Subject: Powered football attachment for wheelchairs

Hello,

We run the workshop of a disability sports association. Our players want to play football from manual and electric chairs, but a chair can't keep or kick a ball. We need a powered unit that couples to the front of the chair, catches a size 5 ball (220 mm, 0.43 kg), keeps it through stops and turns at up to 2.5 m/s, and passes or shoots on command from a cable-free hand control. A shot should leave at 4 m/s or more, with the next one ready within 5 s. One charge must last two halves of 20 minutes.

An opponent tackles by tapping either side. A tap of 20 N must make it give up the ball. The player also needs a stop button.

It grips the chair's cross tube without drilling. Tubes are 19 to 32 mm, with centres 85 to 115 mm above the floor and at least 150 mm free in width. The footplate starts 45 mm behind the tube, its top about 20 mm above the tube's centre. The unit must cross 10 mm door strips and stand by itself when uncoupled.

With everything that moves, keep it within 750 mm wide, 400 mm high and 850 mm long, and under 15 kg. It should take 400 N head-on at the front guard, 200 N down on the guard's corner and 200 N on either side. It is used in sports halls. Children play too, so vents must keep out a child's fingertip (ISO 13857).

We'll build 50 a year. We are aluminium fabricators. Our tube bender's smallest radius is 56 mm, and we can look after one small mould, no more.

Regards,
The workshop

The designer's answer:

**What a match asks for**

The ball weighs little, so the people set the loads. A 200 N knock near the front of a side pad acts about 400 mm ahead of the coupling, because swivel casters give no side support. That puts 200 × 0.4 = 80 N m of twist into the coupling. The tackle rule matters as much: the ball must leave without any further action once the unit hears the tap.

**Keeping a ball that wants to leave**

A plain scoop loses the ball when the chair brakes. A gripping arm holds it, but needs its own release. I use driven wheels above the ball instead. They draw it up on to the floor plate's front edge, where its centre stays 25 mm ahead of that edge. Its weight pulls it out with 0.43 × 9.81 × 25.5/107 = 1 N and the wheels, which press behind its top, add to that, so when the motors are let go it rolls out. That is the tackle response.

Plain rubber wheels would pull the ball back but not to the middle. Mecanum wheels, of opposite hands left and right, do both. Each side has two of 100 mm. At 600 rpm the tread runs at 3.1 m/s, faster than the chair.

**Wheels that rise with the ball**

The treads hang 174 mm above the floor, so they reach a ball 220 mm high. A fixed shaft would block it. Each shaft therefore sits in a carrier that pivots 108 mm behind it and lifts up to 30 degrees. The seated ball uses about 27 degrees, or 48 mm of rise. Carrier weight and a tension spring press on the ball with about 20 N, an estimate to be tested.

With a friction of 0.5, the wheels slip at 20 × 0.5 × 0.05 = 0.5 N m. The 40 W, 10:1 gearmotor gives 0.58 N m continuously and 0.7 at its current limit. Mounted in line, the 88 mm motor would hang out over the arm where tackles land, so it lies behind the shaft and drives through a 1:1 toothed belt.

The inner wheel overhangs its bearing by 45 mm. All 20 N on it gives 20 × 45/50 = 18 MPa in the 8 mm shaft of 42CrMo4. Hub and spacer locate the shaft, so the clip groove sits at the belt end, away from this bending.

**The kick**

A motor-wound spring would need about 480 N behind a latch to average 240 N over 70 mm, and its strength would have to be wound in beforehand. A solenoid has no latch, and the length of its pulse, up to 25 ms, sets pass or shot.

A 25 mm steel plunger pushes the foot through a 12 mm rod. The estimated mean of 240 N gives 16.8 J, less 1.2 J into the return springs. With about 1 kg of moving parts and the ball as one mass, √(2 × 15.6/1.43) = 4.7 m/s; a ball that springs off the foot leaves somewhat faster. The 4,700 µF capacitor holds 147 J at 250 V, and a 40 W booster refills it in 3.7 s.

Only the push rod guides closely. The two guide rods keep the foot upright with 0.8 mm of play, so three rods don't fight each other. Rubber rings stop the foot at both ends. An ultrasonic sensor sees the seated ball and so allows the kick.

**Side pads and fingers**

Each side pad floats on two dowels. A flat tap slides it in, and a tap at one end swings it about the far dowel. Its spring starts at 1.2 N/mm × 9 mm = 11 N. After 2.5 mm the pad lands on a nylon core, before the microswitch runs out of its 3 mm.

Flexible fingers extend the catch ahead of the arms. They stand on rubber buffers and fold when hit. They are moulded in TPU, because their 2.8 mm strips bend again and again. A symmetrical shape serves both sides from the one mould.

**Frame and guard**

At 50 a year, laser-cut and folded 3 mm 5052 sheet, TIG-welded, suits the workshop and needs no tooling. The two scoop walls make a shallow V, with 498 mm between the arms. The guard is one hoop of 25.4 × 2 mm 6061 tube with 56 mm corners, the bender's limit. It is bent soft, then aged. 400 N at mid-bar gives 400 × 596/4 = 60 N m, or 75 MPa.

**Coupling to the chair**

A rigid clamp would lift the casters off the floor at a door strip. Here the clamp rides on four ball-bearing rollers in upright slots, with 69 mm of travel. The nose can drop 7 degrees but can't rear. A vee 124 mm wide grips the tube under a star knob, and a stay on the footplate stops it turning. The side knock puts 80 N m/0.138 m = 580 N on each slotted cheek.

**How the rest is made**

- Sheet parts are lasered and folded, and holes that must line up are drilled or reamed afterwards. The floor plate's edges are broken on the mill and the smaller sheets are tumbled.
- Covers, foot, pad cores, drawer and cases are printed in PA12 powder. Their facets, ribs and bosses need no mould.
- Shafts, hubs, bearing housings and acetal bushes are turned.
- The solenoid's plates and shell are mild steel and its plunger is free-cutting steel, all zinc plated.
- Wheels, casters, motors, belts, bearings, battery, booster, sensors and switches are bought.

**Power and wiring**

A 22.2 V, 5 Ah pack slides out sideways in a drawer. The 250 V side floats and never touches the frame. The stop button drops a relay that cuts motors, booster and kick, and bleeds the capacitor. Arm and motor cables enter the central tunnel through grommets, with a loop at each carrier pivot.

**Building and servicing it**

The frame is welded first. Then come casters, fingers, side pads and solenoid, followed by the foot and the bench-built roller units, each on one pin. The electronics are built on a tray and lowered into the tunnel. Battery, clamp and covers follow, and handset and stop button are strapped on last.

**Check against the brief**

- Width: met, 670 mm with the front casters swung outward.
- Height: met, 347 mm with the carriers fully up.
- Length: met, 748 mm from finger tips to stay.
- Mass: about 12 kg by estimate, to be weighed.
- Chair tubes: met. Every size from 19 to 32 mm fits at 71 to 130 mm, which leaves at least 14 mm of float at both ends of the range asked. The vee needs 124 mm of free width, and the stay lands 65 mm behind the tube, where its screw reaches a footplate 17 to 28 mm above the tube's centre.
- Door strips: clearance is 18.5 mm. A 25 mm radius wheel needs a push of 1.3 times its load to climb 10 mm, so this is to be tested.
- Standing alone: met, on three casters 564 mm apart and 420 mm front to back, with the weight between them.
- Shot: 4.7 m/s worked, to be tested. A steady pull takes 2 × 70/4.7 = 30 ms, so the force left after the 25 ms pulse must be worked out. Recharge: 3.7 s worked, to be tested.
- Holding the ball at 2.5 m/s: to be tested.
- Playing time: rollers holding at 2.4 A each use 3.2 Ah in 40 minutes and 100 kicks add about 0.3, so 5 Ah is enough; to be tested.
- 20 N tap: about 12 N plus the switch's own force, to be tested.
- 400 N head-on: the bar bears it at 75 of 6061-T6's 240 MPa; its welds and the coupling are to be tested.
- 200 N down on a corner: to be tested. The small stays between hoop and side walls are cut from 4.76 mm plate, because in 3 mm sheet they could see about 90 MPa, close to what welded 5052 bears. Under the same load the plate sees 90 × 3.04/4.76 = 57 MPa; stiffer stays draw more load, so the test remains.
- 200 N on a side: the twist puts about 108 MPa in the cheeks' rear rails, clear of the welds, where 5052-H32 yields at 130 or more. The sideways push on those rails is still to be added; the hand-tightened clamp is to be tested. The coupling has no release for harder blows. They go on into the chair, but a unit that broke loose could end up under its front wheels, so the coupling is not made to part.
- Vents: met as drawn, 4 mm slots in walls of 2 mm or more, exactly ISO 13857's limit. Tolerance can carry them past it, so they must be drawn narrower.
- Hand control and stop button: met, with a radio handset and a wired button.
- Bend radius and single mould: met.

One more weak spot is the motor bridges, which may reach about 100 °C while the ball is held. That needs a test in a warm hall, and a heat sink if they pass their rating. Another is the single screw behind the plunger, which takes the whole blow of a kick without a ball. With 5.3 mm of give that is about 2 × 15.6/5.3 = 5.9 kN on an M6, whose fatigue must be calculated before release.

design.py (build123d, millimetres) builds the pieces and their assembly, and ends with product, the parts list, where each made piece names the folder of its shop programs. Its other words: bodies: what moves as one, the first standing still; joins: how the copies of a body hold; joints: a tree, each at 0 in the pose drawn; stops: copies that meet at the end of a range; couples: gears, screws, belts and cables; followers: pushed along until they touch; rolls: how it runs on the floor; springs: their two ends; cables: drawn only; order: each copy with the way it comes from, and how far; show: about six seconds of the product at work; along: threaded on before the wire is fixed; yearly: how many are made in a year; spec: the ratings, loads, sizes and flows of such a product; drives: what moves each axis; tools: tool points with their payload. Part 1 of 4:

FILE: design.py
"""Powered football attachment for a wheelchair: welded scoop, two sprung mecanum roller units, solenoid kicker."""

from math import asin, atan2, cos, degrees, hypot, radians, sin, sqrt, tan

from build123d import *


SIDES = RIGHT, LEFT = 1, -1
NAMES = {RIGHT: "right", LEFT: "left"}
X, Y, Z = Vector(1, 0, 0), Vector(0, 1, 0), Vector(0, 0, 1)
CUT = Mode.SUBTRACT

# ---- Stock and fastenings
SHEET, PLATE, THIN, STEEL = 3.04, 4.76, 2.28, 6.35
BEND = 4  # inside radius of every bend
FOLD = BEND + SHEET
CLEAR = {3: 3.4, 4: 4.5, 6: 6.6, 8: 9, 10: 11}
PITCH = {3: 0.5, 4: 0.7, 6: 1, 8: 1.25, 10: 1.5, 12: 1}
WASHERS = {3: (7, 3.2, 0.5), 6: (12, 6.4, 1.6), 8: (16, 8.4, 1.6)}  # outside, bore, thickness
SINKS = {6: 13.5, 8: 18}  # countersinks for ISO 10642
TAP_ROOM = 3  # pitches drilled beyond a blind thread
CLINCH_D, INSERT_D, GROMMET_D, SMALL_GROMMET_D, GLAND_D, GLAND_L = 5.4, 5, 14, 7, 12.3, 22
PIN_D, PIN_HOLE, PIN_END, END_PLAY = 7.94, 8, 2.5, 0.3  # END_PLAY on each side of a folded or welded fork
CLIP_D, CLIP_T, CLIP_GROOVE = 7, 0.9, 0.95  # E-clip DIN 6799 7
BUSH_BORE, BUSH_SEAT, BUSH_L, BUSH_FLANGE_D, BUSH_FLANGE, BUSH_PRESS = 8.1, 11, 4.5, 16, 4.3, 0.06  # the press closes the bore by as much
SLEEVE_D, SLEEVE_BORE, SLEEVE_L, SLEEVE_HOLE = 8, 6.2, 8, 8.3  # a steel sleeve takes an M6 screw's pull off the nylon
SPACER_D, SPACER_BORE = 11, 8.2  # steel spacers that bear on a bearing's inner ring
LEAD_IN = 0.4  # chamfer on what is pushed into a bore

# ---- Scoop. A roller unit's own sizes are u (outward along its shaft), v (rearward) and z.
SKEW, UNIT_Y = 10, 59
FLOOR_Z, SHELF_Z, RAMP_X, RAMP = 22, 74, 190, 45
SHELF_X = RAMP_X + (SHELF_Z - FLOOR_Z) / tan(radians(RAMP))
LIP_Y, RAMP_Y, SHELF_Y = 35.5, 2, -39
FLOOR_BACK = 100
WALL_V, DECK_Z = 48, 195
DECK_V = 143
SIDE_X, SIDE_BACK = 249, 180
EAR_Y, EAR_Z = (170, 228), 149  # the side wall's ear carries the hoop
SIDE_CABLE = (112, 105)  # y, z
DECK_CABLE = (76, 98)  # u, v
RELIEF = (5, 7)  # a notch where floor, scoop wall and arm meet
VENT, VENT_PITCH = 4, 8  # slots that cool, too narrow for a child's fingertip (ISO 13857)
# The TIG beads that stand on the outside: radius, length, and the angle between their two faces
BEADS = {"Arm bead": (5.5, 28, 90), "Corner bead": (5, 44, 90), "Edge bead": (3, 32, 180), "Tack weld": (3, 10, 90)}
ARM_BEAD_YS, SHELF_BEAD_Y, CORNER_BEAD_Z, EDGE_BEAD_Z, TACK_XS, RIPPLE = (96, 148), -7, 104, 156, (86, 157), 3

# ---- Kicker tunnel and tail
TUNNEL_X, REAR_Y = 76, 344
TUNNEL_OUT, PANEL = TUNNEL_X + SHEET, REAR_Y + SHEET
TUNNEL_CABLE = (186, 158)
COVER_SCREW_YS, COVER_SCREW_Z = (222, 275), 204
TRAY_SCREW_YS, TRAY_SCREW_Z, TRAY_TAB = (206, 305), 124, 9
PANEL_Z, JACK_X, FUSE_X, FUSE_D, GLAND_X = 178, -40, 30, 12.7, 54
ROCKER, ROCKER_TABS = (12.9, 19.2), 7  # cut-out of a 21 x 15 rocker switch, upright

# ---- Hoop: straights (length) and bends (radius, angle) from the middle of the front bar
HOOP_D, HOOP_Y, HOOP_Z, HOOP_TILT = 25.4, -41, 284, 23
HOOP_WALL, HOOP_GAP = 2, 0.6  # the gap is butt-welded
HOOP_CORNER = 56
HOOP_RUN = [(242,), (HOOP_CORNER, 95), (40,), (512, 38), (42,), (HOOP_CORNER, 47)]
STAY_AT, STAY_EDGE = 482, (7, 35)  # so far along the hoop a stay ties it to the side wall

# ---- Arms, flippers, fingers
ARM_Z, ARM_FRONT, ARM_BACK, ARM_OUT = 134, -37, 172, 301
ARM_KNEE, ARM_CURVE, ARM_CORNERS = 15, 340, (16, 14)
ARM_IN, ARM_WALL_BACK, TAB_X = SIDE_X + SHEET, 76, 283
ARM_SCREWS = [(271, -2 + 51 * k) for k in range(3)]
NOTCH_Y, NOTCH_W, NOTCH_L = 21, 3.2, 10
PAD_Z, PAD_TOP, PAD_WALL, PAD_PROUD, PAD_CHAMFER = SHELF_Z + 3, ARM_Z - SHEET - 0.6, 4, 3, 1.5
PAD_OUT = ARM_OUT + PAD_PROUD
# The flipper floats on two dowels: a flat blow slides it in, and a tap at either end swings it about the far dowel
PAD_TRAVEL, PAD_SWING = 2.5, 0.78
PAD_PIVOT, PAD_STOP, PAD_KNUCKLE, DOWEL_D, DOWEL_L = (261, 152), (285, 25), (101, 121), 4, 36
CORE_Z, CORE_FRONT, CORE_NOSE, CORE_TOP = 90, -12, (276, -30), ARM_Z - SHEET
DOWEL_Z = CORE_TOP - DOWEL_L - 0.4
PAD_SPRING_Y, PAD_SPRING_Z, PAD_SPRING_X = 62, 112, (272, 294)
SWITCH_X, SWITCH_Y, SWITCH_Z, SWITCH_HOLES, BUTTON_X = 270, 84, 102, 9.5, 284  # sealed subminiature switch: trips at 0.5, travels 3
BUTTON_Z, SETTING_HEAD, SETTING_ROOM = SWITCH_Z + 3.2, 2.3, 0.7  # a screw in the flipper sets the trip point, from below
EYE_X, EYE_Y, EYE_Z, EYE_HOLES = 236, (-37, 3), (90, 133), ((-22, 104), (-22, 116))
EYE_MID, EYE_SCREWS, EYE_CABLE = 110, ((-19, 95), (-19, 125)), (-10, 105)
BUFFER_D, BUFFER_L, BUFFER_END, BUFFER_X, BUFFER_ZS = 20, 20, 2, 267, (94, 120)
BUFFER_STUD, BUFFER_TAP = 15, 6.5  # M6
FINGER_L, FINGER_HALF, FINGER_WEB, FINGER_ROOT, FINGER_STRIP = 139, 27, 7, 22, 2.8
FINGER_Z, FINGER_TIP_Z, FINGER_FLEX = (81, 132), (91, 110), 15
FINGER_HEEL, FINGER_PARTING, FINGER_DRAFT = 5, sum(FINGER_TIP_Z) / 2, 0.6
FINGER_HOLE = SLEEVE_D - 0.1  # the sleeves are pressed in

# ---- Casters: twin wheels of 50, M10 stems
CASTER_D, CASTER_TRAIL, CASTER_TREAD, CASTER_TOP = 50, 25, 18, SHELF_Z - SHEET
CASTER_X, CASTER_Y, CASTER_CROWN = 282, -17.5, (58, 61)
TAIL_CASTER_Y = 402
CASTERS = {"right": (CASTER_X, CASTER_Y, 0), "left": (-CASTER_X, CASTER_Y, -12), "tail": (0, TAIL_CASTER_Y, 0)}  # x, y, swivel

# ---- Roller units
SHAFT_Z, WHEEL_US = 224, (54, 146.5)
WHEEL_D, WHEEL_HALF, WHEEL_RING, WHEEL_DISH, WHEEL_SEAT = 100, 22, 50, 41, 16
ROLLERS, ROLLER_D, ROLLER_END, ROLLER_L, ROLLER_SLANT = 9, 19, 13, 46, 45
ROLLER_AXLE, ROLLER_TAB = 3, 2.6  # the tabs end 3 below the tread
HUB_D, HUB_FLANGE, HUB_BOSS, HUB_BORE, HUB_PCD, HUB_SET, SHAFT_SPACER = 34, 4, 17, 8.02, 26, 13, 8
STOP_PAD = (8, 16, 6)
CARRIER_U, CARRIER_HALF, CARRIER_TOP, CARRIER_BOTTOM, CARRIER_NOSE = WHEEL_US[1], 47.5, 284, DECK_Z + SHEET + STOP_PAD[2], 19.5
CHEEK_US = (CARRIER_U - CARRIER_HALF - SHEET, CARRIER_U + CARRIER_HALF + SHEET)  # outer faces
HUB_L = CHEEK_US[0] - SHAFT_SPACER - WHEEL_US[0] - WHEEL_SEAT  # hub and spacer locate the shaft, so that it has no groove where it bends
PIVOT_V, PIVOT_Z, LIFT = 108, 218, 30
HOUSING_D, HOUSING_FLANGE, HOUSING_SPIGOT, HOUSING_LIP, HOUSING_PCD = 38, 6, 25, 19, 32
BEARING_BORE, BEARING_D, BEARING_W, BEARING_SEAT = 8, 22, 7, 21.99  # 608-2RS in an M7 seat
BELT_CENTRES, BELT_RISE, BELT_W, PULLEY_D, PULLEY_TEETH, PULLEY_U = 82.5, 19, 9, 18.34, 20, 200.5  # HTD 225-3M
MOTOR_V, MOTOR_Z = BELT_CENTRES * cos(radians(BELT_RISE)), SHAFT_Z + BELT_CENTRES * sin(radians(BELT_RISE))
MOTOR_D, MOTOR_L, MOTOR_BOSS, MOTOR_PCD, MOTOR_TENSION = 37, 88, 12, 31, 3
SHAFT_D, SHAFT_US, SHAFT_FLAT, SHAFT_FLAT_L = 8, (37, 219), 0.5, 10
FLAT_US = (WHEEL_US[0] + WHEEL_SEAT + HUB_SET, WHEEL_US[1] + WHEEL_SEAT + HUB_SET, PULLEY_U + 15)
SADDLE_HALF, SADDLE_WING, SADDLE_VS, SADDLE_Z = CARRIER_HALF - BUSH_FLANGE - END_PLAY, 69, (58, 78, 124, 142), DECK_Z + SHEET
SADDLE_BOLTS = [(way * u, v) for way in SIDES for u, v in ((59, 133), (26, 68))]
STOP_PADS = [(way * (CARRIER_HALF + SHEET / 2), v) for way in SIDES for v in (68, 133)]
PIVOT_GRIP = 2 * (CARRIER_HALF + BUSH_L + END_PLAY)
POST_V, POST_Z, ANCHOR_U, ANCHOR_V, HOOK_ROOM = 50, 265, 86, 68, 12  # carrier spring

# ---- Covers: the corners of their facets
COVER_WALL = 2
HOOD_Z, HOOD_EAVE, HOOD_IN, HOOD_OUT, HOOD_KNEE, HOOD_BACK = 290, 242, 25, 237, 21, 123
SKIRT_U, SKIRT_V, SKIRT_BACK, SKIRT_Z = 194, -24, 83, 206
HOOD_SCREWS = [(CARRIER_U + way * 38.5, 43) for way in SIDES]
HOOD_CORNERS = [(95, -26, HOOD_Z), (201, -26, HOOD_Z), (201, 108, HOOD_Z), (95, 108, HOOD_Z), (HOOD_IN, -26, 280), (HOOD_IN, 108, 280),
                (HOOD_IN, -43, 264), (95, -42, 274), (199, -42, 274), (HOOD_IN, -50, 248), (187, -50, 248), (201, HOOD_BACK, 283), (HOOD_IN, HOOD_BACK, 273),
                *[(u, v, HOOD_EAVE) for u, v in ((HOOD_OUT, 83), (HOOD_OUT, -30), (201, HOOD_BACK), (HOOD_IN, HOOD_BACK), (HOOD_IN, -30))]]
BULGE_CORNERS = [(229, 78, 279), (231, 96, 266), (200, 50, 289), (200, 92, 289), (200, 116, 270),  # over the belt
                 *[(u, v, HOOD_EAVE) for u, v in ((HOOD_OUT, 83), (HOOD_OUT, -30), (190, 116), (190, -10))]]
TOWER_X, TOWER_Y, TOWER_Z = TUNNEL_OUT + 0.2 + COVER_WALL, (140, 350), DECK_Z + 0.5
TOWER_NOSE, MOUTH = 110, (28, 11, 254, 266)  # the mouth under the nose: half width, depth, bottom, top
TOWER_CORNERS = [(32, 237, 306), (30, TOWER_NOSE, 268), (30, TOWER_NOSE, 257), (TOWER_X, 222, 246), (56, TOWER_Y[1], 230), *[(TOWER_X, y, TOWER_Z) for y in TOWER_Y]]

# ---- Kicker
KICK_Z, STROKE = 91, 70
FOOT_HALF, FOOT_TOE_HALF, FOOT_TOE, FOOT_HEEL, FOOT_Z = 74.5, 64, 47, 95, FLOOR_Z + 1.5
FOOT_BALL, FOOT_BALL_R = (0, -5, 130), 125.5
FOOT_BACK, FOOT_TOP, FOOT_WALL, FOOT_SEAT = 130, 165, 2.5, 120
GUIDE_X, GUIDE_Z, FOOT_SCREW_X, FOOT_SCREW_ZS = 62, 121, 38, (80, 109)
STRIKE, STRIKE_FACE, STRIKE_BACK = 42, (109.5, 119.5), 126
STRIKE_SEAT = FOOT_BACK - WASHERS[6][2] - SLEEVE_L
ROD_Y, REST_BUFFER, END_BUFFER, OVERRUN = FOOT_BACK + PLATE, 8, 15, 7  # OVERRUN: room for the end buffer, which gives 5.3 in a kick without a ball
# The push rod alone guides closely; the guide rods only keep the foot upright, and have play for every error of place
GUIDE_GROOVE, GUIDE_TAP, GUIDE_SEAT, GUIDE_BORE, JIG_PLAY = 135, 14, 12, 8.8, 0.1
GUIDE_FLATS, ROD_FLATS, FLATS_L = 7, 10, 6  # for spanners
GUIDE_L = GUIDE_GROOVE + CLIP_GROOVE + PIN_END
BULKHEAD_Y = ROD_Y + REST_BUFFER
POLE_Y = BULKHEAD_Y + PLATE
COIL_Y, COIL_L = POLE_Y + STEEL, 88
COIL_END = COIL_Y + COIL_L
POLE_D, POLE_BORE, POLE_PILOT, POLE_PCD, SHELL_D, SHELL_WALL = 82, 16, 16.27, 64, 57.15, 3  # the rod bush centres the solenoid in the bulkhead
BOBBIN_L = COIL_L - 0.1
BOBBIN_BORE, BOBBIN_BARREL, BOBBIN_D, BOBBIN_CHEEKS, BOBBIN_SPIGOT = 25.3, 29, 50.9, (3, 8), 28  # the bore has room to close under the winding
WINDING_D, WINDING_END, WRAP = 47, BOBBIN_L - BOBBIN_CHEEKS[1], 0.5
LEAD_Z, LEAD_R, LEAD_PITCH, LEAD_SLOT, LEAD_WAY = WINDING_END + 4, 19.6, 3.2, 10, (Z + X).normalized()  # the leads leave through the rear cheek
ROD_D, ROD_PLAY, ROD_BUSH_FLANGE, ROD_PILOT = 12, 0.07, 2, 4
ROD_TAP, ROD_STUD, ROD_NECK, ROD_RELIEF = 21, 14, 6.4, 2.5
ROD_BUSH_L, ROD_BUSH_D, ROD_BUSH_BORE = STEEL + 3, BOBBIN_BORE - 0.1, ROD_D + 0.1
PLUNGER_D, PLUNGER_FLAT, PLUNGER_TAPS, DISC_D = 25, 1.5, (ROD_PILOT + ROD_STUD + 2, 16), 55
PLUNGER_Y = COIL_Y + ROD_BUSH_FLANGE + OVERRUN + STROKE
PLUNGER_END = COIL_END + STEEL + END_BUFFER + STROKE
ROD_L = PLUNGER_Y + ROD_PILOT - ROD_Y
RETURN_YS = (POLE_Y + BUSH_FLANGE, ROD_Y + GUIDE_GROOVE - WASHERS[8][2])  # a spring on each guide rod, which also keeps its bush in
# The ultrasonic sensor looks down over the foot at the ball's middle: it reads 44 for a seated ball, 90 at the lip, and sees one come from 200
SONAR, SONAR_FACE, SONAR_DIP, SONAR_HOLES, SONAR_NOTCH = (10.4, 27, 14), (0, 152, 190), 20, 20, (20, 174)

# ---- Electrics
TRAY_Y, TRAY_Z, TRAY_HALF = (158, 316), 142, TUNNEL_X - 0.2  # it lifts out past the fuse holder
TRAY_EDGE = TRAY_HALF - BEND - THIN - 6
FOAM, FOAM_SQUEEZE = (100, 36, 4), 1.2
CAP_D, CAP_L, CAP_Y, CAP_POSTS, CAP_POST, BOOT_WALL = 64, 110, 206, 28, (10, 4), 2
CAP_Z = TRAY_Z + FOAM[2] - FOAM_SQUEEZE + CAP_D / 2
BOOSTER, BOOSTER_Y, BOOSTER_HOLES = (60, 42, 22), 276, 70
# The battery lies in a drawer under the plunger, and comes out to the right
BATTERY, BATTERY_Y, DRAWER_WALL, DRAWER_TOP, DRAWER_PLAY, DRAWER_SCREW_Z = (130, 76, 24), 292, 2, 49.5, 0.3, 58
DRAWER_HALF, BATTERY_END = BATTERY[1] / 2 + DRAWER_PLAY + DRAWER_WALL, BATTERY[0] + DRAWER_WALL + DRAWER_PLAY - TUNNEL_OUT
PLUG, PLUG_IN, PLUG_POLES, PLUG_PIN, PLUG_AT = (15, 10.2, 5.2), 6, 5, 3.1, (BATTERY_Y + 31, FLOOR_Z + 13)  # XT30
HATCH_NOTCH = (12, 4)  # the battery's leads lie in it while the drawer slides
SLACK_DEPTH, SLACK_Z, SLACK_HEIGHT = 35, 85, 25  # a loop in those leads lets the plug come out of the hatch
BOARDS = {"control": (110, 88, 203, 221), "kicker": (110, 76, 288, 200), "handset": (92, 46, 0, 24.5)}  # width, depth, y of the middle, z
BOARD_T, BOARD_HOLE, BOARD_MARGIN = 1.6, 3.2, 4.5
DECK_HALF, DECK_T, DECK_STEP, DECK_ZS = 60, 3, 246, {"control": CAP_Z + CAP_D / 2 + 2, "kicker": 190}
DECK_LEGS = [(way * 54, y, DECK_ZS[board]) for way in SIDES for y, board in ((166, "control"), (308, "kicker"))]
RISER_X, COIL_RISER_X, CAP_RISER_X = 69, 67.5, 72
COIL_CROSS_XS, COIL_CROSS_Z = (GUIDE_X - 15, COIL_RISER_X + 2), GUIDE_Z + 12  # the coil's leads cross over the guide rod's end, and bend up into their channel
# The sockets on the boards' edges: board, the way they face, place along that edge
SOCKETS = {**{f"{name} {job}": ("control", (side, 0), y) for side, name in NAMES.items() for job, y in (("motor", 203), ("range", 190), ("tackle", 177))},
           "sonar": ("control", (0, -1), -20), "to kicker": ("control", (LEFT, 0), 223), "to control": ("kicker", (LEFT, 0), 273), "to booster": ("kicker", (LEFT, 0), 294),
           "charger": ("kicker", (0, 1), -38), "battery": ("kicker", (0, 1), -23), "stop": ("kicker", (0, 1), -11),
           "from booster": ("kicker", (0, 1), 16), "coil": ("kicker", (RIGHT, 0), 273), "capacitor": ("kicker", (RIGHT, 0), 302)}
SOCKET_DEPTHS = {**dict.fromkeys(("range", "tackle", "sonar", "stop"), 8), **dict.fromkeys(("motor", "kicker", "control", "booster"), 13), "charger": 9, "battery": 11, "coil": 14, "capacitor": 14}  # JST XH and VH, XT30, XT60

# ---- The player's handset and stop button. Each is strapped to a tube of the chair for play, and to the hoop between games; z is from that tube's axis
STOW_AT, CASE, CASE_WALL, CASE_CORNER, BASE_Z, CASE_TOPS = 735, (100, 54), 2, 6, (18, 20.5), {"handset": 43.5, "stop": 60}
STRAP_W, STRAP_T, BASE_RIBS = 20, 1.2, 16
KEYS, KEY_D, DIAL = [(-25, -8), (1, -8)], 22, (26, -10)  # pass and shoot, and the dial for the shot's speed
STOP_X, STOP_D, STOP_TAIL, CASE_GLAND = -14, 16, 28, (20, 38)

# ---- Chair coupling
# The lower rollers are the smaller: on the level they bear on the back of the slot, so the nose can drop but cannot rear.
# A stay on the chair's footplate keeps the clamp from turning on the tube.
HITCH_Y, HITCH_Z, HITCH_TRAVEL, HITCH_SWING, HITCH_SPAN = 412, 77, 69, 7.2, 42
HITCH_ROLLERS = {"Upper": (24, 12.7, 8), "Lower": (19, 11.5, 6)}  # bearings 628 and 698: outside, inner ring, width
SLOT_W, SLOT_RAIL, SLOT_END = HITCH_ROLLERS["Upper"][0] + 0.3, 13, 7
YOKE_HALF, ROLLER_SPACER, HITCH_WASHER = 62, 3, (32, SPACER_D + 0.3, 2.5)
CHEEK_X = YOKE_HALF + ROLLER_SPACER
# The coupling's own sizes are from the upper rollers' axis, with the chair level
ROLLER_AXES = {"Upper": (0, 0), "Lower": (HITCH_SPAN * sin(radians(HITCH_SWING / 2)), -HITCH_SPAN * cos(radians(HITCH_SWING / 2)))}
VEE_Y, VEE_Z, ANGLE_LEG = 58, -29, 25.4  # the vee takes chair tubes of 19 to 32
YOKE_Z, YOKE_RIM = VEE_Z - PLATE * sqrt(2), VEE_Z + (ANGLE_LEG - PLATE) / sqrt(2)
JAW, JAW_VEE, JAW_SOCKET, JAW_OPEN, JAW_Z = (50, 28, 20), 11.5, 6.5, 33, YOKE_RIM + 0.3
JAW_PIN, JAW_PIN_SEAT, JAW_PIN_AT = (2, 24), 1.98, (3.35, JAW[2] - 2.8)
KNOB_STUD, KNOB_TIP = 55, 6
BRIDGE_Z, BRIDGE_T, BRIDGE_HALF, TONGUE_HALF = JAW_Z + JAW[2] + JAW_OPEN, 12.7, 15, 16
BRIDGE_FRONT, BRIDGE_BACK = VEE_Y - 24, VEE_Y + 2  # where its ends lie on the arms
STAY_Y, STAY_PAD, STAY_STUD = VEE_Y + 65, (25, 10), 40

BALL_D, BALL_AT = 220, (-170, -264)

# Springs: wire, outside diameter, active coils, free length, fitted length, ends
SPRINGS = {"return": (0.9, 13.5, 34, 172, RETURN_YS[1] - RETURN_YS[0], "closed"),  # soft, 5.5 to 12 N over the stroke, so that it does not tire
           "flipper": (0.8, 8, 9, 31, PAD_SPRING_X[1] - PAD_SPRING_X[0], "closed"),
           "carrier": (1.4, 12, 27, 57, hypot(POST_V - ANCHOR_V, POST_Z - SADDLE_Z) - 3.2, "hooks")}


# ---- Features

def plan(z):
    return Plane.XY.offset(z)


def flank(x):
    """Sketch in y, z; extrude toward +x."""
    return Plane.YZ.offset(x)


def front(y):
    """Sketch in x, z; extrude toward -y."""
    return Plane.XZ.offset(-y)


def outline(points):
    """A polygon; a third number rounds that corner."""
    with BuildSketch() as sketch:
        Polygon(*[p[:2] for p in points], align=None)
        for x, y, radius in (p for p in points if len(p) == 3):
            fillet(sketch.vertices().sort_by_distance((x, y, 0))[0], radius)
    return sketch.sketch


def both_ways(half):
    """An outline from its right half."""
    return half + [(-p[0], *p[1:]) for p in reversed(half) if p[0]]


def prism(plane, shape, depth, mode=Mode.ADD):
    extrude(plane * (outline(shape) if isinstance(shape, list) else shape), depth, dir=plane.z_dir, mode=mode)


def block(x0, x1, y0, y1, z0, z1, mode=Mode.ADD):
    with Locations(((x0 + x1) / 2, (y0 + y1) / 2, (z0 + z1) / 2)):
        Box(abs(x1 - x0), abs(y1 - y0), abs(z1 - z0), mode=mode)


def boss(start, along, d, length, mode=Mode.ADD):
    with Locations(Plane(start, z_dir=along)):
        Cylinder(d / 2, length, align=(Align.CENTER, Align.CENTER, Align.MIN), mode=mode)


def hole(start, along, d, depth):
    boss(start, along, d, depth, CUT)


def blind_thread(start, along, d, depth):
    hole(start, along, d, depth)
    hole(start, along, round(d - PITCH[d], 1), depth + TAP_ROOM * PITCH[d])


def slot(plane, at, length, width, angle, depth):
    with BuildSketch(plane) as sketch, Locations(at):
        SlotOverall(length, width, rotation=angle)
    extrude(sketch.sketch, depth, dir=plane.z_dir, mode=CUT)


def vents(plane, first, count, length, depth):
    """A row of upright slots."""
    for k in range(count):
        slot(plane, (first[0] + k * VENT_PITCH, first[1]), length, VENT, 90, depth)


def window(plane, x0, x1, y0, y1, depth):
    prism(plane, [(x0, y0, 6), (x1, y0, 6), (x1, y1, 6), (x0, y1, 6)], depth, CUT)


def hexagon(plane, flats, depth, mode=Mode.ADD):
    with BuildSketch() as sketch:
        RegularPolygon(flats / 2, 6, major_radius=False)
    prism(plane, sketch.sketch, depth, mode)


def spun(profile, mode=Mode.ADD):
    """A profile of (radius, z) turned about z."""
    revolve(Plane.XZ * outline(profile), Axis.Z, mode=mode)


def fold(centre, axis, first, length, angle=90, thickness=SHEET):
    """A bend in sheet: it begins toward first from its centre line, and turns right-handed about axis."""
    plane = Plane(centre, x_dir=first, z_dir=Vector(first).cross(axis))
    revolve(plane * outline([(BEND, 0), (BEND + thickness, 0), (BEND + thickness, length), (BEND, length)]), Axis(centre, axis), angle)


def circle_of(pcd, count, start=0):
    return [(pcd / 2 * cos(radians(start + 360 * k / count)), pcd / 2 * sin(radians(start + 360 * k / count))) for k in range(count)]


def inside(solid, wall):
    """The room in a faceted body: every facet moved in by the wall."""
    room = solid
    for facet in solid.faces():
        room = room.split(Plane(facet).offset(-wall), Keep.BOTTOM)
    return room


def handed(part, side):
    return part if side == RIGHT else part.mirror(Plane.YZ)


def make_ring(outer, bore, length):
    with BuildPart() as ring:
        boss((0, 0, 0), Z, outer, length)
        hole((0, 0, 0), Z, bore, length)
    return ring.part


# ---- Places

def unit(side):
    return Location((0, UNIT_Y, 0), (0, 0, -SKEW * side))


def seat(at, axis=Z, across=None, side=RIGHT):
    """The place of a piece whose z lies along axis; given for the right side, mirrored for the left."""
    across = across or (Y if abs(Vector(axis).X) > 0.9 else X)
    at, axis, across = (Vector(side * v.X, v.Y, v.Z) for v in map(Vector, (at, axis, across)))
    return Plane(at, x_dir=across, z_dir=axis).location


def on_unit(side, at, axis=Z, across=None):
    return unit(side) * seat(at, axis, across, side)


def spot(side, u, v, z):
    return tuple(on_unit(side, (u, v, z)).position)


def u_at(x, v):
    return (x - v * sin(radians(SKEW))) / cos(radians(SKEW))


def wall_y(x):
    """The face of a scoop wall."""
    return UNIT_Y + WALL_V / cos(radians(SKEW)) - x * tan(radians(SKEW))


def hoop_path():
    with BuildLine() as path:
        run = Line((0, 0), (HOOP_RUN[0][0], 0))
        for step in HOOP_RUN[1:]:
            run = JernArc(run @ 1, run % 1, *step) if len(step) == 2 else Line(run @ 1, run @ 1 + (run % 1) * step[0])
        tail = Line(run @ 1, (HOOP_GAP / 2, (run @ 1).Y))
    return path.wire(), tail


HOOP_PATH, HOOP_TAIL = hoop_path()
HOOP_PLACE = Location((0, HOOP_Y, HOOP_Z), (-HOOP_TILT, 0, 0))
HITCH_PLACE = Location((0, HITCH_Y, HITCH_Z), (-HITCH_SWING, 0, 0))  # uncoupled, it hangs at its lowest
SONAR_PLACE = Plane(SONAR_FACE, x_dir=X, z_dir=(0, -cos(radians(SONAR_DIP)), -sin(radians(SONAR_DIP))))
REAR_BAR = (HOOP_Y + (HOOP_TAIL @ 1).Y * cos(radians(HOOP_TILT)), HOOP_Z - (HOOP_TAIL @ 1).Y * sin(radians(HOOP_TILT)))


def on_hoop(distance):
    """A point on the right half's centre line, and its heading."""
    path = HOOP_PLACE * HOOP_PATH
    return path @ (distance / path.length), path % (distance / path.length)


STOW_POINT, STOW_HEADING = on_hoop(STOW_AT)
STOP_PLACE, HANDSET_PLACE = seat(STOW_POINT, Plane(HOOP_PLACE).z_dir, STOW_HEADING), Location((0, *REAR_BAR))
STOP_GLAND = STOP_PLACE * seat((CASE_GLAND[0], -CASE[1] / 2, CASE_GLAND[1]), -Y)
STAY_POINT, STAY_HEADING = on_hoop(STAY_AT)
STAY_DOWN = STAY_HEADING.cross(X).normalized()


def under_hoop(y):
    return y, HOOP_Z - (y - HOOP_Y) * tan(radians(HOOP_TILT)) - HOOP_D / 2 / cos(radians(HOOP_TILT))


# ---- The weldment

def make_floor():
    slope = Vector(cos(radians(RAMP)), 0, sin(radians(RAMP)))
    low, high = BEND * tan(radians(RAMP / 2)), FOLD * tan(radians(RAMP / 2))
    run, end = (SHELF_X - RAMP_X) / slope.X - high, REAR_Y - BEND
    with BuildPart() as floor:
        prism(plan(FLOOR_Z - SHEET), [(0, LIP_Y), (RAMP_X - low, RAMP_Y), (RAMP_X - low, FLOOR_BACK), (TUNNEL_OUT + 5, FLOOR_BACK, 30), (TUNNEL_OUT + 5, end, 1.5), (0, end)], SHEET)
        fold((RAMP_X - low, FLOOR_BACK, FLOOR_Z + BEND), -Y, -Z, FLOOR_BACK - RAMP_Y, RAMP)
        ramp = Plane((RAMP_X, 0, FLOOR_Z), x_dir=slope, z_dir=slope.cross(Y)).offset(-SHEET)
        prism(ramp, [(low, RAMP_Y), (30, RAMP_Y - 2), (run, SHELF_Y), (run, FLOOR_BACK), (low, FLOOR_BACK)], SHEET)
        fold((SHELF_X + high, FLOOR_BACK, SHELF_Z - FOLD), -Y, Z, FLOOR_BACK - SHELF_Y, RAMP)
        prism(plan(CASTER_TOP), [(SHELF_X + high, SHELF_Y), (ARM_OUT - 1, SHELF_Y, 24), (ARM_OUT - 1, 20, 10), (262, 70), (262, FLOOR_BACK, 4), (SHELF_X + high, FLOOR_BACK)], SHEET)
        hole((CASTER_X, CASTER_Y, SHELF_Z), -Z, CLEAR[10], SHEET)
        # a lip closes the tunnel under the rear plate
        fold((0, end, FLOOR_Z + BEND), X, -Z, TUNNEL_X - 0.3)
        block(0, TUNNEL_X - 0.3, REAR_Y, PANEL, FLOOR_Z + BEND, SHELF_Z - 2)
        mirror(about=Plane.YZ)
        vents(plan(FLOOR_Z - SHEET), (-8 * VENT_PITCH, COIL_Y + COIL_L / 2), 17, 80, SHEET)
    return floor.part


def make_scoop_wall(side):
    back, crest = WALL_V + SHEET, DECK_Z - FOLD
    inner, outer = u_at(TUNNEL_OUT, WALL_V), u_at(SIDE_X - SHEET, back)
    edge, notch = u_at(SIDE_X - SHEET, WALL_V + FOLD), SIDE_X - SHEET - RELIEF[0]
    with BuildPart() as wall:
        prism(front(back), [(inner, FLOOR_Z), (u_at(RAMP_X, back), FLOOR_Z, 6), (u_at(notch, back), SHELF_Z - SHELF_X + notch), (u_at(notch, back), SHELF_Z + RELIEF[1]), (outer, SHELF_Z + RELIEF[1]),
                            (outer, crest - 4), (edge, crest - 4), (edge, crest), (inner, crest)], SHEET)
        fold((edge, WALL_V + FOLD, crest), -X, -Y, edge - inner)
        prism(plan(DECK_Z - SHEET), [(inner, WALL_V + FOLD), (edge, WALL_V + FOLD), (u_at(SIDE_X - SHEET, DECK_V), DECK_V), (u_at(TUNNEL_OUT, DECK_V), DECK_V), (u_at(TUNNEL_OUT, WALL_V + 12), WALL_V + 12)], SHEET)
        for u, v in SADDLE_BOLTS:
            hole((CARRIER_U + u, v, DECK_Z), -Z, CLEAR[6], SHEET)
        hole((*DECK_CABLE, DECK_Z), -Z, GROMMET_D, SHEET)
        hole((ANCHOR_U, ANCHOR_V, DECK_Z), -Z, HOOK_ROOM, SHEET)  # for the spring's hook, under the saddle
        window(plan(DECK_Z - SHEET), CARRIER_U - 44, CARRIER_U + 44, *SADDLE_VS[1:3], SHEET)
    return handed(wall.part, side)


def make_side_wall():
    nose = wall_y(SIDE_X - SHEET)
    with BuildPart() as wall:
        prism(flank(0), [(nose, SHELF_Z), (FLOOR_BACK, SHELF_Z), (SIDE_BACK, 108, 10), (SIDE_BACK, EAR_Z, 5), (EAR_Y[1], EAR_Z, 2), under_hoop(EAR_Y[1]), under_hoop(EAR_Y[0]), (EAR_Y[0] - 10, DECK_Z), (nose, DECK_Z)], SHEET)
        hole((0, *SIDE_CABLE), X, GROMMET_D, SHEET)
    return wall.part


def arm_plan(inset=0):
    """The arm from above; the flipper follows it."""
    radius, back = ARM_CURVE - inset, ARM_BACK - inset
    corner = ARM_OUT - ARM_CURVE + sqrt(radius ** 2 - (back - ARM_KNEE) ** 2)
    with BuildSketch() as sketch:
        with BuildLine():
            Polyline((corner, back), (SIDE_X - 10, back), (SIDE_X - 10, ARM_FRONT + inset), (ARM_OUT - inset, ARM_FRONT + inset), (ARM_OUT - inset, ARM_KNEE))
            RadiusArc((ARM_OUT - inset, ARM_KNEE), (corner, back), -radius)
        make_face()
        for at, size in zip(((ARM_OUT, ARM_FRONT, 0), (corner, back, 0)), ARM_CORNERS):
            fillet(sketch.vertices().sort_by_distance(at)[0], size - inset)
    return sketch.sketch


def make_arm(side):
    root, crest, nose = SIDE_X + FOLD, ARM_Z - FOLD, ARM_FRONT + FOLD
    with BuildPart() as arm:
        prism(plan(CORE_TOP), arm_plan(), SHEET)
        prism(plan(CORE_TOP), [(0, SHELF_Y), (root, SHELF_Y), (root, ARM_WALL_BACK + 4), (SIDE_X, ARM_WALL_BACK + 4), (SIDE_X, ARM_BACK), (0, ARM_BACK)], SHEET, CUT)
        slot(plan(CORE_TOP), (ARM_OUT, NOTCH_Y), 2 * NOTCH_L, NOTCH_W, 0, SHEET)
        fold((root, nose + 2, crest), Y, -X, ARM_WALL_BACK - nose - 2)
        prism(flank(SIDE_X), [(nose, SHELF_Z), (ARM_WALL_BACK, SHELF_Z), (ARM_WALL_BACK, crest), (nose + 2, crest), (nose + 2, crest - 2), (nose, crest - 2)], SHEET)
        fold((root, nose, SHELF_Z), Z, -X, crest - 2 - SHELF_Z)
        prism(front(ARM_FRONT + SHEET), [(root, SHELF_Z), (TAB_X, SHELF_Z), (TAB_X, PAD_TOP, 1.5), (root + 3, PAD_TOP), (root, crest - 2)], SHEET)
        for at in ARM_SCREWS:
            hole((*at, ARM_Z), -Z, CLEAR[4], SHEET)
        for z in BUFFER_ZS:
            hole((BUFFER_X, ARM_FRONT, z), Y, CLEAR[6], SHEET)
        for at in EYE_SCREWS:
            hole((SIDE_X, *at), X, CLEAR[3], SHEET)
        hole((SIDE_X, *EYE_CABLE), X, SMALL_GROMMET_D, SHEET)
    return handed(arm.part, side)


WALL_NUTS = [*[(y, COVER_SCREW_Z) for y in COVER_SCREW_YS], (BATTERY_Y, DRAWER_SCREW_Z)]


def make_tunnel_wall():
    nose, (first, last), hatch = wall_y(TUNNEL_OUT), COVER_SCREW_YS, DRAWER_HALF + DRAWER_PLAY
    with BuildPart() as wall:
        prism(flank(0), [(nose, FLOOR_Z), (PANEL, FLOOR_Z), (PANEL, DECK_Z), (last + 16, DECK_Z), (last + 10, COVER_SCREW_Z + 9, 4),
                         (first - 10, COVER_SCREW_Z + 9, 4), (first - 16, DECK_Z), (nose, DECK_Z)], SHEET)
        block(0, SHEET, BATTERY_Y - hatch, BATTERY_Y + hatch, FLOOR_Z, DRAWER_TOP + DRAWER_PLAY, CUT)
        notch, crown = [PLUG_AT[0] + way * HATCH_NOTCH[0] / 2 for way in SIDES], DRAWER_TOP + DRAWER_PLAY + HATCH_NOTCH[1]
        prism(flank(0), [(notch[1], FLOOR_Z), (notch[0], FLOOR_Z), (notch[0], crown, 2), (notch[1], crown, 2)], SHEET, CUT)
        hole((0, *TUNNEL_CABLE), X, GROMMET_D, SHEET)
        for at in WALL_NUTS:
            hole((0, *at), X, CLINCH_D, SHEET)
        for y in TRAY_SCREW_YS:
            hole((0, y, TRAY_SCREW_Z), X, CLEAR[4], SHEET)
        for first_slot, length in (((162, 72), 80), ((250, 92), 40), ((250, 164), 44)):
            vents(flank(0), first_slot, 11, length, SHEET)
    return wall.part


def make_bulkhead():
    with BuildPart() as plate:
        prism(front(PLATE), both_ways([(TUNNEL_X, FLOOR_Z), (TUNNEL_X, DECK_Z), (SONAR_NOTCH[0] / 2, DECK_Z), (SONAR_NOTCH[0] / 2, SONAR_NOTCH[1], 4)]), PLATE)
        hole((0, 0, KICK_Z), Y, POLE_PILOT, PLATE)
        for x, z in circle_of(POLE_PCD, 4, 45):
            hole((x, 0, KICK_Z + z), Y, CLEAR[6], PLATE)
        for way in SIDES:
            hole((way * GUIDE_X, 0, GUIDE_Z), Y, GUIDE_SEAT, PLATE)
    return plate.part


def make_rear_plate():
    with BuildPart() as plate:
        block(0, TUNNEL_X, REAR_Y, PANEL, SHELF_Z + BEND, DECK_Z)
        fold((0, REAR_Y + FOLD, SHELF_Z + BEND), X, -Y, CHEEK_X)
        prism(plan(CASTER_TOP), [(0, REAR_Y + FOLD), (CHEEK_X, REAR_Y + FOLD), (CHEEK_X, TAIL_CASTER_Y - 22), (23, TAIL_CASTER_Y, 10), (23, TAIL_CASTER_Y + 22, 14), (0, TAIL_CASTER_Y + 22)], SHEET)
        mirror(about=Plane.YZ)
        hole((0, TAIL_CASTER_Y, SHELF_Z), -Z, CLEAR[10], SHEET)
        block(-ROCKER[0] / 2, ROCKER[0] / 2, REAR_Y, PANEL, PANEL_Z - ROCKER[1] / 2, PANEL_Z + ROCKER[1] / 2, CUT)
        for x, d in ((JACK_X, 8.3), (FUSE_X, FUSE_D), (GLAND_X, GLAND_D)):
            hole((x, REAR_Y, PANEL_Z), Y, d, SHEET)
        vents(front(PANEL), (-6 * VENT_PITCH, PANEL_Z - 54), 13, 64, SHEET)
    return plate.part


def make_hitch_cheek():
    half, top = SLOT_W / 2, HITCH_Z + HITCH_TRAVEL + SLOT_W / 2
    bottom, back = HITCH_Z - HITCH_SPAN - HITCH_ROLLERS["Lower"][0] / 2, HITCH_Y + half + SLOT_RAIL
    with BuildPart() as cheek:
        prism(flank(0), [(PANEL, SHELF_Z - 16), (HITCH_Y - half - SLOT_RAIL, bottom - SLOT_END, 12), (back, bottom - SLOT_END, 10), (back, top + SLOT_END, 22), (HITCH_Y - half, top + SLOT_END, 20), (PANEL, top - 18)], STEEL)
        prism(flank(0), [(HITCH_Y - half, bottom, 4), (HITCH_Y + half, bottom, 4), (HITCH_Y + half, top - half), (HITCH_Y - half, top - half)], STEEL, CUT)
        hole((0, HITCH_Y, top - half), X, SLOT_W, STEEL)
        slot(flank(0), (REAR_BAR[0] - HOOP_D, REAR_BAR[1]), 3 * HOOP_D + 0.1, HOOP_D + 0.1, 0, STEEL)
    return cheek.part


def make_hoop_stay():
    """Square to the tube, with x down along the side wall."""
    lean = degrees(asin(-STAY_HEADING.X))
    wall, r = (STAY_POINT.X - SIDE_X) / cos(radians(lean)) - PLATE / 2 * tan(radians(lean)), HOOP_D / 2
    with BuildPart() as stay:
        prism(plan(-PLATE / 2), [(STAY_EDGE[0], wall), (STAY_EDGE[1], wall), (STAY_EDGE[1], wall - 4), (r + 2, -5), (0, -5), (0, r - 1), (3, r + 2)], PLATE)
        hole((0, 0, -PLATE / 2), Z, HOOP_D + 0.1, PLATE)
    return stay.part


def make_bead(radius, length, angle):
    """Along z, and standing out toward x."""
    count, run = round((length - 2 * radius) / RIPPLE), length / 2 - radius
    ripples = [(radius - dip, -run + 2 * run * (k + share) / count) for k in range(count) for dip, share in ((0, 0), (0.06 * radius, 0.75))]
    end = [(radius, run), (0.75 * radius, run + 0.7 * radius), (0, length / 2)]
    with BuildPart() as bead:
        revolve(Plane.XZ.rotated((0, 0, -angle / 2)) * outline([*[(r, -z) for r, z in end[:0:-1]], *ripples, *end]), Axis.Z, angle)
    return bead.part


def make_hoop():
    with BuildPart() as hoop:
        with BuildSketch(Plane.YZ):
            Circle(HOOP_D / 2)
            Circle(HOOP_D / 2 - HOOP_WALL, mode=CUT)
        sweep(path=HOOP_PATH)
        mirror(about=Plane.YZ)
    return hoop.part


# ---- Flippers and fingers

def make_flipper(side):
    (px, py), (sx, sy), reach = PAD_PIVOT, PAD_STOP, DOWEL_D / 2 + PAD_TRAVEL + 1
    tongue = (PAD_SPRING_Z - 4, PAD_SPRING_Z + 4)
    with BuildPart() as pad:
        prism(plan(PAD_Z), Pos(PAD_PROUD, 0) * arm_plan(), PAD_TOP - PAD_Z)
        chamfer(pad.faces().sort_by(Axis.Z)[-1].edges(), PAD_CHAMFER)
        prism(plan(PAD_Z), Pos(PAD_PROUD, 0) * arm_plan(PAD_WALL), PAD_TOP - PAD_Z, CUT)
        block(0, ARM_IN + 1, 0, ARM_BACK, PAD_Z, PAD_TOP, CUT)
        block(0, TAB_X + 4, ARM_FRONT, 0, PAD_Z, PAD_TOP, CUT)
        block(0, PAD_OUT - 8, ARM_FRONT, 0, BUFFER_ZS[0], PAD_TOP, CUT)
        # slotted knuckle and tongue, spring seat and the boss of the setting screw
        prism(plan(PAD_KNUCKLE[0]), [(px - 7, py - 7, 5), (px + 15, py - 7), (px + 6, py + 12), (px - 7, py + 18)], PAD_KNUCKLE[1] - PAD_KNUCKLE[0])
        prism(plan(tongue[0]), [(sx - 6, sy - 8, 4), (PAD_OUT - 2, sy - 8), (PAD_OUT - 2, sy + 8), (sx - 6, sy + 8, 4)], tongue[1] - tongue[0])
        for (x, y), half, heights in ((PAD_PIVOT, DOWEL_D / 2 + 0.25, PAD_KNUCKLE), (PAD_STOP, DOWEL_D / 2 + 0.8, tongue)):
            block(x - DOWEL_D / 2, x + reach, y - half, y + half, *heights, CUT)
        boss((PAD_SPRING_X[1], PAD_SPRING_Y, PAD_SPRING_Z), X, 9, 4)
        boss((PAD_SPRING_X[1], PAD_SPRING_Y, PAD_SPRING_Z), -X, 5.8, 3)
        face = (BUTTON_X + SETTING_HEAD + SETTING_ROOM, SWITCH_Y, BUTTON_Z)
        boss(face, X, 7, 7.5)
        hole(face, X, 2.3, 7)
    return handed(pad.part, side)

def make_arm_core(side):
    (px, py), (sx, sy), wall, pressed = PAD_PIVOT, PAD_STOP, 2.5, Pos(PAD_PROUD - PAD_TRAVEL, 0)
    with BuildPart() as room:  # open underneath, between the ribs for the stop, the spring and the switch
        prism(plan(CORE_Z), pressed * arm_plan(PAD_WALL + wall), CORE_TOP - CORE_Z - wall)
        prism(plan(CORE_Z), [(ARM_IN + BEND, CORE_FRONT + wall), (CORE_NOSE[0], CORE_FRONT + wall), (CORE_NOSE[0], CORE_NOSE[1] + wall), (ARM_OUT, CORE_NOSE[1] + wall), (ARM_OUT, py - 21), (ARM_IN + BEND, py - 21)],
              CORE_TOP - CORE_Z, Mode.INTERSECT)
        for x, y, half in ((sx - 6, sy, 12), (PAD_SPRING_X[0] - 3, PAD_SPRING_Y, 8), (SWITCH_X - 1, SWITCH_Y, 15)):
            block(x, ARM_OUT, y - half, y + half, CORE_Z, CORE_TOP, CUT)
        for at in ARM_SCREWS:
            hole((*at, CORE_TOP), -Z, 11, 12)
    with BuildPart() as core:
        prism(plan(CORE_Z), pressed * arm_plan(PAD_WALL), CORE_TOP - CORE_Z)  # the face that takes the blow
        prism(plan(CORE_Z), [(ARM_IN, CORE_FRONT), (CORE_NOSE[0], CORE_FRONT), CORE_NOSE, (ARM_OUT, CORE_NOSE[1]), (ARM_OUT, py - 18), (px + 12, py - 18), (px + 5, py - 9), (ARM_IN, py - 9)], CORE_TOP - CORE_Z, Mode.INTERSECT)
        prism(plan(CORE_Z), [(px - 6, py - 12), (px + 6, py - 12), (px + 6, py + 6, 5.9), (px - 6, py + 6, 5.9)], CORE_TOP - CORE_Z)
        block(ARM_IN, ARM_OUT, py - 9, ARM_BACK, PAD_KNUCKLE[0] - 0.4, PAD_KNUCKLE[1] + 0.4, CUT)
        prism(front(py), [(ARM_IN, CORE_TOP - BEND), (ARM_IN + BEND, CORE_TOP), (ARM_IN, CORE_TOP)], py - CORE_FRONT, CUT)
        for at in ARM_SCREWS:
            hole((*at, CORE_TOP), -Z, INSERT_D, 10)
        for at in (PAD_PIVOT, PAD_STOP):  # the arm plate keeps the dowels in
            hole((*at, CORE_TOP), -Z, DOWEL_D + 0.2, CORE_TOP - DOWEL_Z)
        block(sx - 12, ARM_OUT, sy - 10, sy + 10, PAD_SPRING_Z - 4.6, PAD_SPRING_Z + 4.6, CUT)
        hole((PAD_SPRING_X[0], PAD_SPRING_Y, PAD_SPRING_Z), X, 11.5, 30)
        block(ARM_IN, ARM_OUT, SWITCH_Y - 12, SWITCH_Y + 12, CORE_Z, SWITCH_Z + 6.4, CUT)
        block(BUTTON_X - 2, ARM_OUT, SWITCH_Y - 5, SWITCH_Y + 5, CORE_Z, BUTTON_Z + 4.5, CUT)
        for way in SIDES:
            hole((SWITCH_X + 3, SWITCH_Y + way * SWITCH_HOLES / 2, SWITCH_Z), Z, 1.7, 16)
        block(ARM_IN, ARM_IN + 9, CORE_FRONT, SIDE_CABLE[0] + 8, EYE_CABLE[1] - 5, EYE_CABLE[1] + 5, CUT)  # cable way
        add(room.part, mode=CUT)
    return handed(core.part, side)


def make_sensor_block(side):
    with BuildPart() as housing:
        block(EYE_X, SIDE_X, *EYE_Y, *EYE_Z)
        chamfer(housing.faces().sort_by(Axis.X)[0].edges() + housing.edges().filter_by(Axis.X), 1)
        for at in EYE_HOLES:
            hole((EYE_X, *at), X, 3, 3)
        block(EYE_X + 2.5, SIDE_X, EYE_HOLES[0][0] - 6.3, EYE_Y[1] - 2.5, EYE_MID - 9.8, EYE_MID + 9.8, CUT)
        for at in EYE_SCREWS:
            hole((SIDE_X, *at), -X, 2.3, 10)
    return handed(housing.part, side)


def make_finger():
    """The buffers bear on y = 0."""
    (low, high), (tip_low, tip_high), tip, gap = FINGER_Z, FINGER_TIP_Z, 2.5, 13
    half = lambda y: tip + (FINGER_HALF - tip) * (y + FINGER_L) / (FINGER_L + FINGER_HEEL)
    crotch = -FINGER_L + 14
    body = outline(both_ways([(tip, -FINGER_L, 1.5), (FINGER_HALF, FINGER_HEEL, 1), (gap + 2, FINGER_HEEL), (gap, 0)]))
    pocket = outline(both_ways([(gap, -FINGER_WEB), (gap, -FINGER_ROOT), (half(-FINGER_ROOT) - FINGER_STRIP, -FINGER_ROOT), (half(crotch) - FINGER_STRIP, crotch)]))
    slots = [outline([(way * (half(y) - FINGER_STRIP - wide), y) for y, wide in ((0, 0), (-17, 0), (-17, 3.2), (0, 4.5))]) for way in SIDES]  # they let the strips flex at their roots
    with BuildPart() as finger:
        for way in (Z, -Z):
            extrude(plan(FINGER_PARTING) * body, high - FINGER_PARTING, dir=way, taper=FINGER_DRAFT)
            for opening in (pocket, *slots):
                extrude(plan(FINGER_PARTING) * opening, high - FINGER_PARTING, dir=way, taper=-FINGER_DRAFT, mode=CUT)
        prism(flank(-FINGER_HALF), [(FINGER_HEEL, low), (FINGER_HEEL, high), (-FINGER_L, tip_high), (-FINGER_L, tip_low)], 2 * FINGER_HALF, Mode.INTERSECT)
        for z in BUFFER_ZS:
            hole((0, 0, z), -Y, FINGER_HOLE, FINGER_WEB)
    return finger.part


# ---- Roller units

def make_saddle():
    v0, v1, v2, v3 = SADDLE_VS
    root, ear = SADDLE_HALF - FOLD, (PIVOT_V - 24, PIVOT_V + 12)
    with BuildPart() as saddle:
        prism(plan(DECK_Z), [(0, v0), (SADDLE_WING, v0, 4), (SADDLE_WING, v1, 4), (root - 3, v1), (root - 3, ear[0]), (root, ear[0]), (root, ear[1]), (root - 3, ear[1]), (root - 3, v2), (SADDLE_WING, v2, 4), (SADDLE_WING, v3, 4), (0, v3)], SHEET)
        fold((root, ear[1], SADDLE_Z + BEND), -Y, -Z, ear[1] - ear[0])
        prism(flank(SADDLE_HALF - SHEET), [(ear[0], SADDLE_Z + BEND), (ear[1], SADDLE_Z + BEND), (ear[1], PIVOT_Z + 11, 9), (PIVOT_V - 9, PIVOT_Z + 11, 6), (ear[0], PIVOT_Z - 2)], SHEET)
        hole((SADDLE_HALF, PIVOT_V, PIVOT_Z), -X, PIN_HOLE, SHEET)
        for way in SIDES:  # the spring hooks down through one hole and up through the other
            hole((CARRIER_U - ANCHOR_U, ANCHOR_V + way * 3.3, DECK_Z), Z, 3.1, SHEET)
        mirror(about=Plane.YZ)
        for at in SADDLE_BOLTS:
            hole((*at, DECK_Z), Z, CLEAR[6], SHEET)
        window(plan(DECK_Z), -22, 22, v1 + 2, v2 + 8, SHEET)
    return saddle.part


HOUSING_HOLES = circle_of(HOUSING_PCD, 3, 90)
MOTOR_HOLES = circle_of(MOTOR_PCD, 4, 45 + BELT_RISE)


def make_carrier():
    crest, web, root = CARRIER_TOP - FOLD, (24, 96), CARRIER_HALF - BEND
    heel = PIVOT_V + (PIVOT_Z - CARRIER_BOTTOM) * tan(radians(LIFT / 2))
    tail = (heel + 38 * cos(radians(LIFT)), CARRIER_BOTTOM + 38 * sin(radians(LIFT)))  # lands on the rear pad at full lift
    cheek = flank(CARRIER_HALF)
    with BuildPart() as carrier:
        prism(cheek, [(0, SHAFT_Z - CARRIER_NOSE), (40, CARRIER_BOTTOM), (heel, CARRIER_BOTTOM), (*tail, 2), (PIVOT_V + 8, PIVOT_Z + 18, 10), (PIVOT_V - 4, crest - 8, 6), (web[1], crest), (web[0], crest), (0, SHAFT_Z + CARRIER_NOSE)], SHEET)
        boss((CARRIER_HALF, 0, SHAFT_Z), X, 2 * CARRIER_NOSE, SHEET)
        hole((CARRIER_HALF, 0, SHAFT_Z), X, HOUSING_SPIGOT + 0.25, SHEET)
        for v, z in HOUSING_HOLES:
            hole((CARRIER_HALF, v, SHAFT_Z + z), X, CLEAR[3], SHEET)
        reach = 50  # the motor slides in from behind, and back to tension the belt
        slot(cheek, (MOTOR_V + (reach / 2 - 1) * cos(radians(BELT_RISE)), MOTOR_Z + (reach / 2 - 1) * sin(radians(BELT_RISE))), reach + MOTOR_BOSS + 0.4, MOTOR_BOSS + 0.4, BELT_RISE, SHEET)
        for v, z in MOTOR_HOLES:
            slot(cheek, (MOTOR_V + v, MOTOR_Z + z), CLEAR[3] + MOTOR_TENSION, CLEAR[3], BELT_RISE, SHEET)
        hole((CARRIER_HALF, PIVOT_V, PIVOT_Z), X, BUSH_SEAT, SHEET)
        hole((CARRIER_HALF, POST_V, POST_Z), X, CLEAR[4], SHEET)
        fold((root, web[0], crest), Y, Z, web[1] - web[0])
        block(0, root, *web, CARRIER_TOP - SHEET, CARRIER_TOP)
        hole((HOOD_SCREWS[0][0] - CARRIER_U, HOOD_SCREWS[0][1], CARRIER_TOP), -Z, CLINCH_D, SHEET)
        mirror(about=Plane.YZ)
        window(plan(CARRIER_TOP - SHEET), -26, 26, web[0] + 10, web[1] - 10, SHEET)
    return carrier.part


def make_bearing_housing():
    bore, lip, top = BEARING_SEAT / 2, HOUSING_LIP / 2, SHEET
    with BuildPart() as housing:
        spun([(lip, -HOUSING_FLANGE), (HOUSING_D / 2, -HOUSING_FLANGE), (HOUSING_D / 2, 0), (HOUSING_SPIGOT / 2, 0), (HOUSING_SPIGOT / 2, top - LEAD_IN), (HOUSING_SPIGOT / 2 - LEAD_IN, top),
              (bore + LEAD_IN, top), (bore, top - LEAD_IN), (bore, top - BEARING_W), (lip, top - BEARING_W)])
        for at in circle_of(HOUSING_PCD, 3):
            hole((*at, 0), -Z, 3, HOUSING_FLANGE)
    return housing.part


def make_hub():
    bore = HUB_BORE / 2
    with BuildPart() as hub:
        spun([(bore, 0), (HUB_D / 2, 0), (HUB_D / 2, HUB_FLANGE), (HUB_BOSS / 2, HUB_FLANGE), (HUB_BOSS / 2, HUB_L - LEAD_IN), (HUB_BOSS / 2 - LEAD_IN, HUB_L), (bore + LEAD_IN, HUB_L), (bore, HUB_L - LEAD_IN)])
        for at in circle_of(HUB_PCD, 4, 45):
            hole((*at, 0), Z, CLEAR[3], HUB_FLANGE)
        hole((0, 0, HUB_SET), X, 4, HUB_BOSS)
    return hub.part


def grooved(d, start, end, grooves):
    """The profile of a pin with chamfered ends and E-clip grooves."""
    r = d / 2
    steps = [p for z in grooves for p in ((r, z), (CLIP_D / 2, z), (CLIP_D / 2, z + CLIP_GROOVE), (r, z + CLIP_GROOVE))]
    return [(0, start), (r - LEAD_IN, start), (r, start + LEAD_IN), *steps, (r, end - LEAD_IN), (r - LEAD_IN, end), (0, end)]


SHAFT_GROOVE = CHEEK_US[1] + END_PLAY


def make_roller_shaft():
    with BuildPart() as shaft:
        spun(grooved(SHAFT_D, *SHAFT_US, [SHAFT_GROOVE]))
        for u in FLAT_US:
            block(SHAFT_D / 2 - SHAFT_FLAT, SHAFT_D, -SHAFT_D, SHAFT_D, u - SHAFT_FLAT_L / 2, u + SHAFT_FLAT_L / 2, CUT)
    return shaft.part


def make_pin(d, grip):
    end = grip / 2 + CLIP_GROOVE + PIN_END
    with BuildPart() as pin:
        spun(grooved(d, -end, end, (-grip / 2 - CLIP_GROOVE, grip / 2)))
    return pin.part


def make_bush(sizes=(BUSH_FLANGE_D, BUSH_FLANGE, BUSH_SEAT + BUSH_PRESS, BUSH_L, BUSH_BORE)):
    flange_d, flange, outside, length, bore = sizes
    with BuildPart() as bush:
        spun([(bore / 2, -flange), (flange_d / 2, -flange), (flange_d / 2, 0), (outside / 2, 0), (outside / 2, length - LEAD_IN), (outside / 2 - LEAD_IN, length), (bore / 2, length)])
    return bush.part


def make_stop_pad():
    with BuildPart() as pad:
        block(-STOP_PAD[0] / 2, STOP_PAD[0] / 2, -STOP_PAD[1] / 2, STOP_PAD[1] / 2, 0, STOP_PAD[2])
    return pad.part


def make_roller_cover(side):
    hood, bulge, eave = ConvexPolyhedron(HOOD_CORNERS).solid(), ConvexPolyhedron(BULGE_CORNERS).solid(), plan(HOOD_EAVE)
    room = inside(hood, COVER_WALL)
    ceiling = room.faces().sort_by(Axis.X)[0].bounding_box().max.Z  # at the inner wall
    skirt = [(SKIRT_U, SKIRT_V), (HOOD_OUT - 9, SKIRT_V), (HOOD_OUT, SKIRT_V + 9), (HOOD_OUT, SKIRT_BACK), (HOOD_OUT - COVER_WALL, SKIRT_BACK), (HOOD_OUT - COVER_WALL, SKIRT_V + 10), (HOOD_OUT - 10, SKIRT_V + COVER_WALL), (SKIRT_U, SKIRT_V + COVER_WALL)]
    with BuildPart() as cover:
        add([hood, bulge])
        add([room, inside(bulge, COVER_WALL)], mode=CUT)
        prism(eave, [(20, -47), (186, -47), (SKIRT_U, SKIRT_V + COVER_WALL), (SKIRT_U, 120), (20, 120)], 7, CUT)  # open underneath
        prism(eave, [skirt[7], skirt[6], (HOOD_OUT - 4.5, SKIRT_V + 8), (HOOD_OUT - 4.5, SKIRT_BACK), (200, 120), (SKIRT_U, 120)], COVER_WALL, CUT)
        prism(plan(SKIRT_Z), skirt, HOOD_EAVE - SKIRT_Z + 0.5)
        prism(flank(SKIRT_U), [(SKIRT_V + 8, SKIRT_Z), (63, HOOD_EAVE - 7), (SKIRT_BACK, HOOD_EAVE), (90, HOOD_EAVE), (90, SKIRT_Z)], 50, CUT)
        prism(eave, [(20, -60), (28, -60), (28, HOOD_KNEE), (50, 108), (100, 108), (100, 130), (20, 130)], 31, CUT)  # open toward the middle
        prism(eave, [(20, HOOD_KNEE), (HOOD_IN, HOOD_KNEE), (50, 105.5), (100, 105.5), (100, 130), (20, 130)], HOOD_Z - HOOD_EAVE, CUT)
        block(HOOD_IN, HOOD_IN + COVER_WALL, HOOD_KNEE, HOOD_BACK, HOOD_EAVE, ceiling, CUT)  # the inner wall ends square
        for at in HOOD_SCREWS:
            boss((*at, CARRIER_TOP), Z, 11, HOOD_Z - CARRIER_TOP - 1)
            hole((*at, HOOD_Z), -Z, CLEAR[4], HOOD_Z - CARRIER_TOP)
        for v in (28, 90):  # ribs rest on the carrier
            block(HOOD_SCREWS[1][0], HOOD_SCREWS[0][0], v - 1, v + 1, CARRIER_TOP, HOOD_Z - 1)
    return handed(cover.part, side)


def make_rear_cover():
    tower = ConvexPolyhedron([(way * x, y, z) for way in SIDES for x, y, z in TOWER_CORNERS]).solid()
    room = TOWER_X - COVER_WALL
    with BuildPart() as cover:
        add(tower)
        add(inside(tower, COVER_WALL).split(front(TOWER_NOSE + MOUTH[1] + COVER_WALL), Keep.BOTTOM), mode=CUT)
        block(-MOUTH[0], MOUTH[0], TOWER_NOSE, TOWER_NOSE + MOUTH[1], *MOUTH[2:], CUT)
        block(-room, room, TOWER_Y[0] + 6, TOWER_Y[1] - 4, TOWER_Z, TOWER_Z + COVER_WALL, CUT)
        for y in COVER_SCREW_YS:
            hole((-TOWER_X, y, COVER_SCREW_Z), X, CLEAR[4], 2 * TOWER_X)
        for x in range(-48, 49, 12):  # vents
            slot(front(TOWER_Y[1]), (x, TOWER_Z + 16.5), 22, 4, 90, COVER_WALL)
    return cover.part


# ---- Kicker

FOOT_SCREWS = [(way * x, z) for x, z in ((GUIDE_X, GUIDE_Z), *[(FOOT_SCREW_X, z) for z in FOOT_SCREW_ZS]) for way in SIDES]
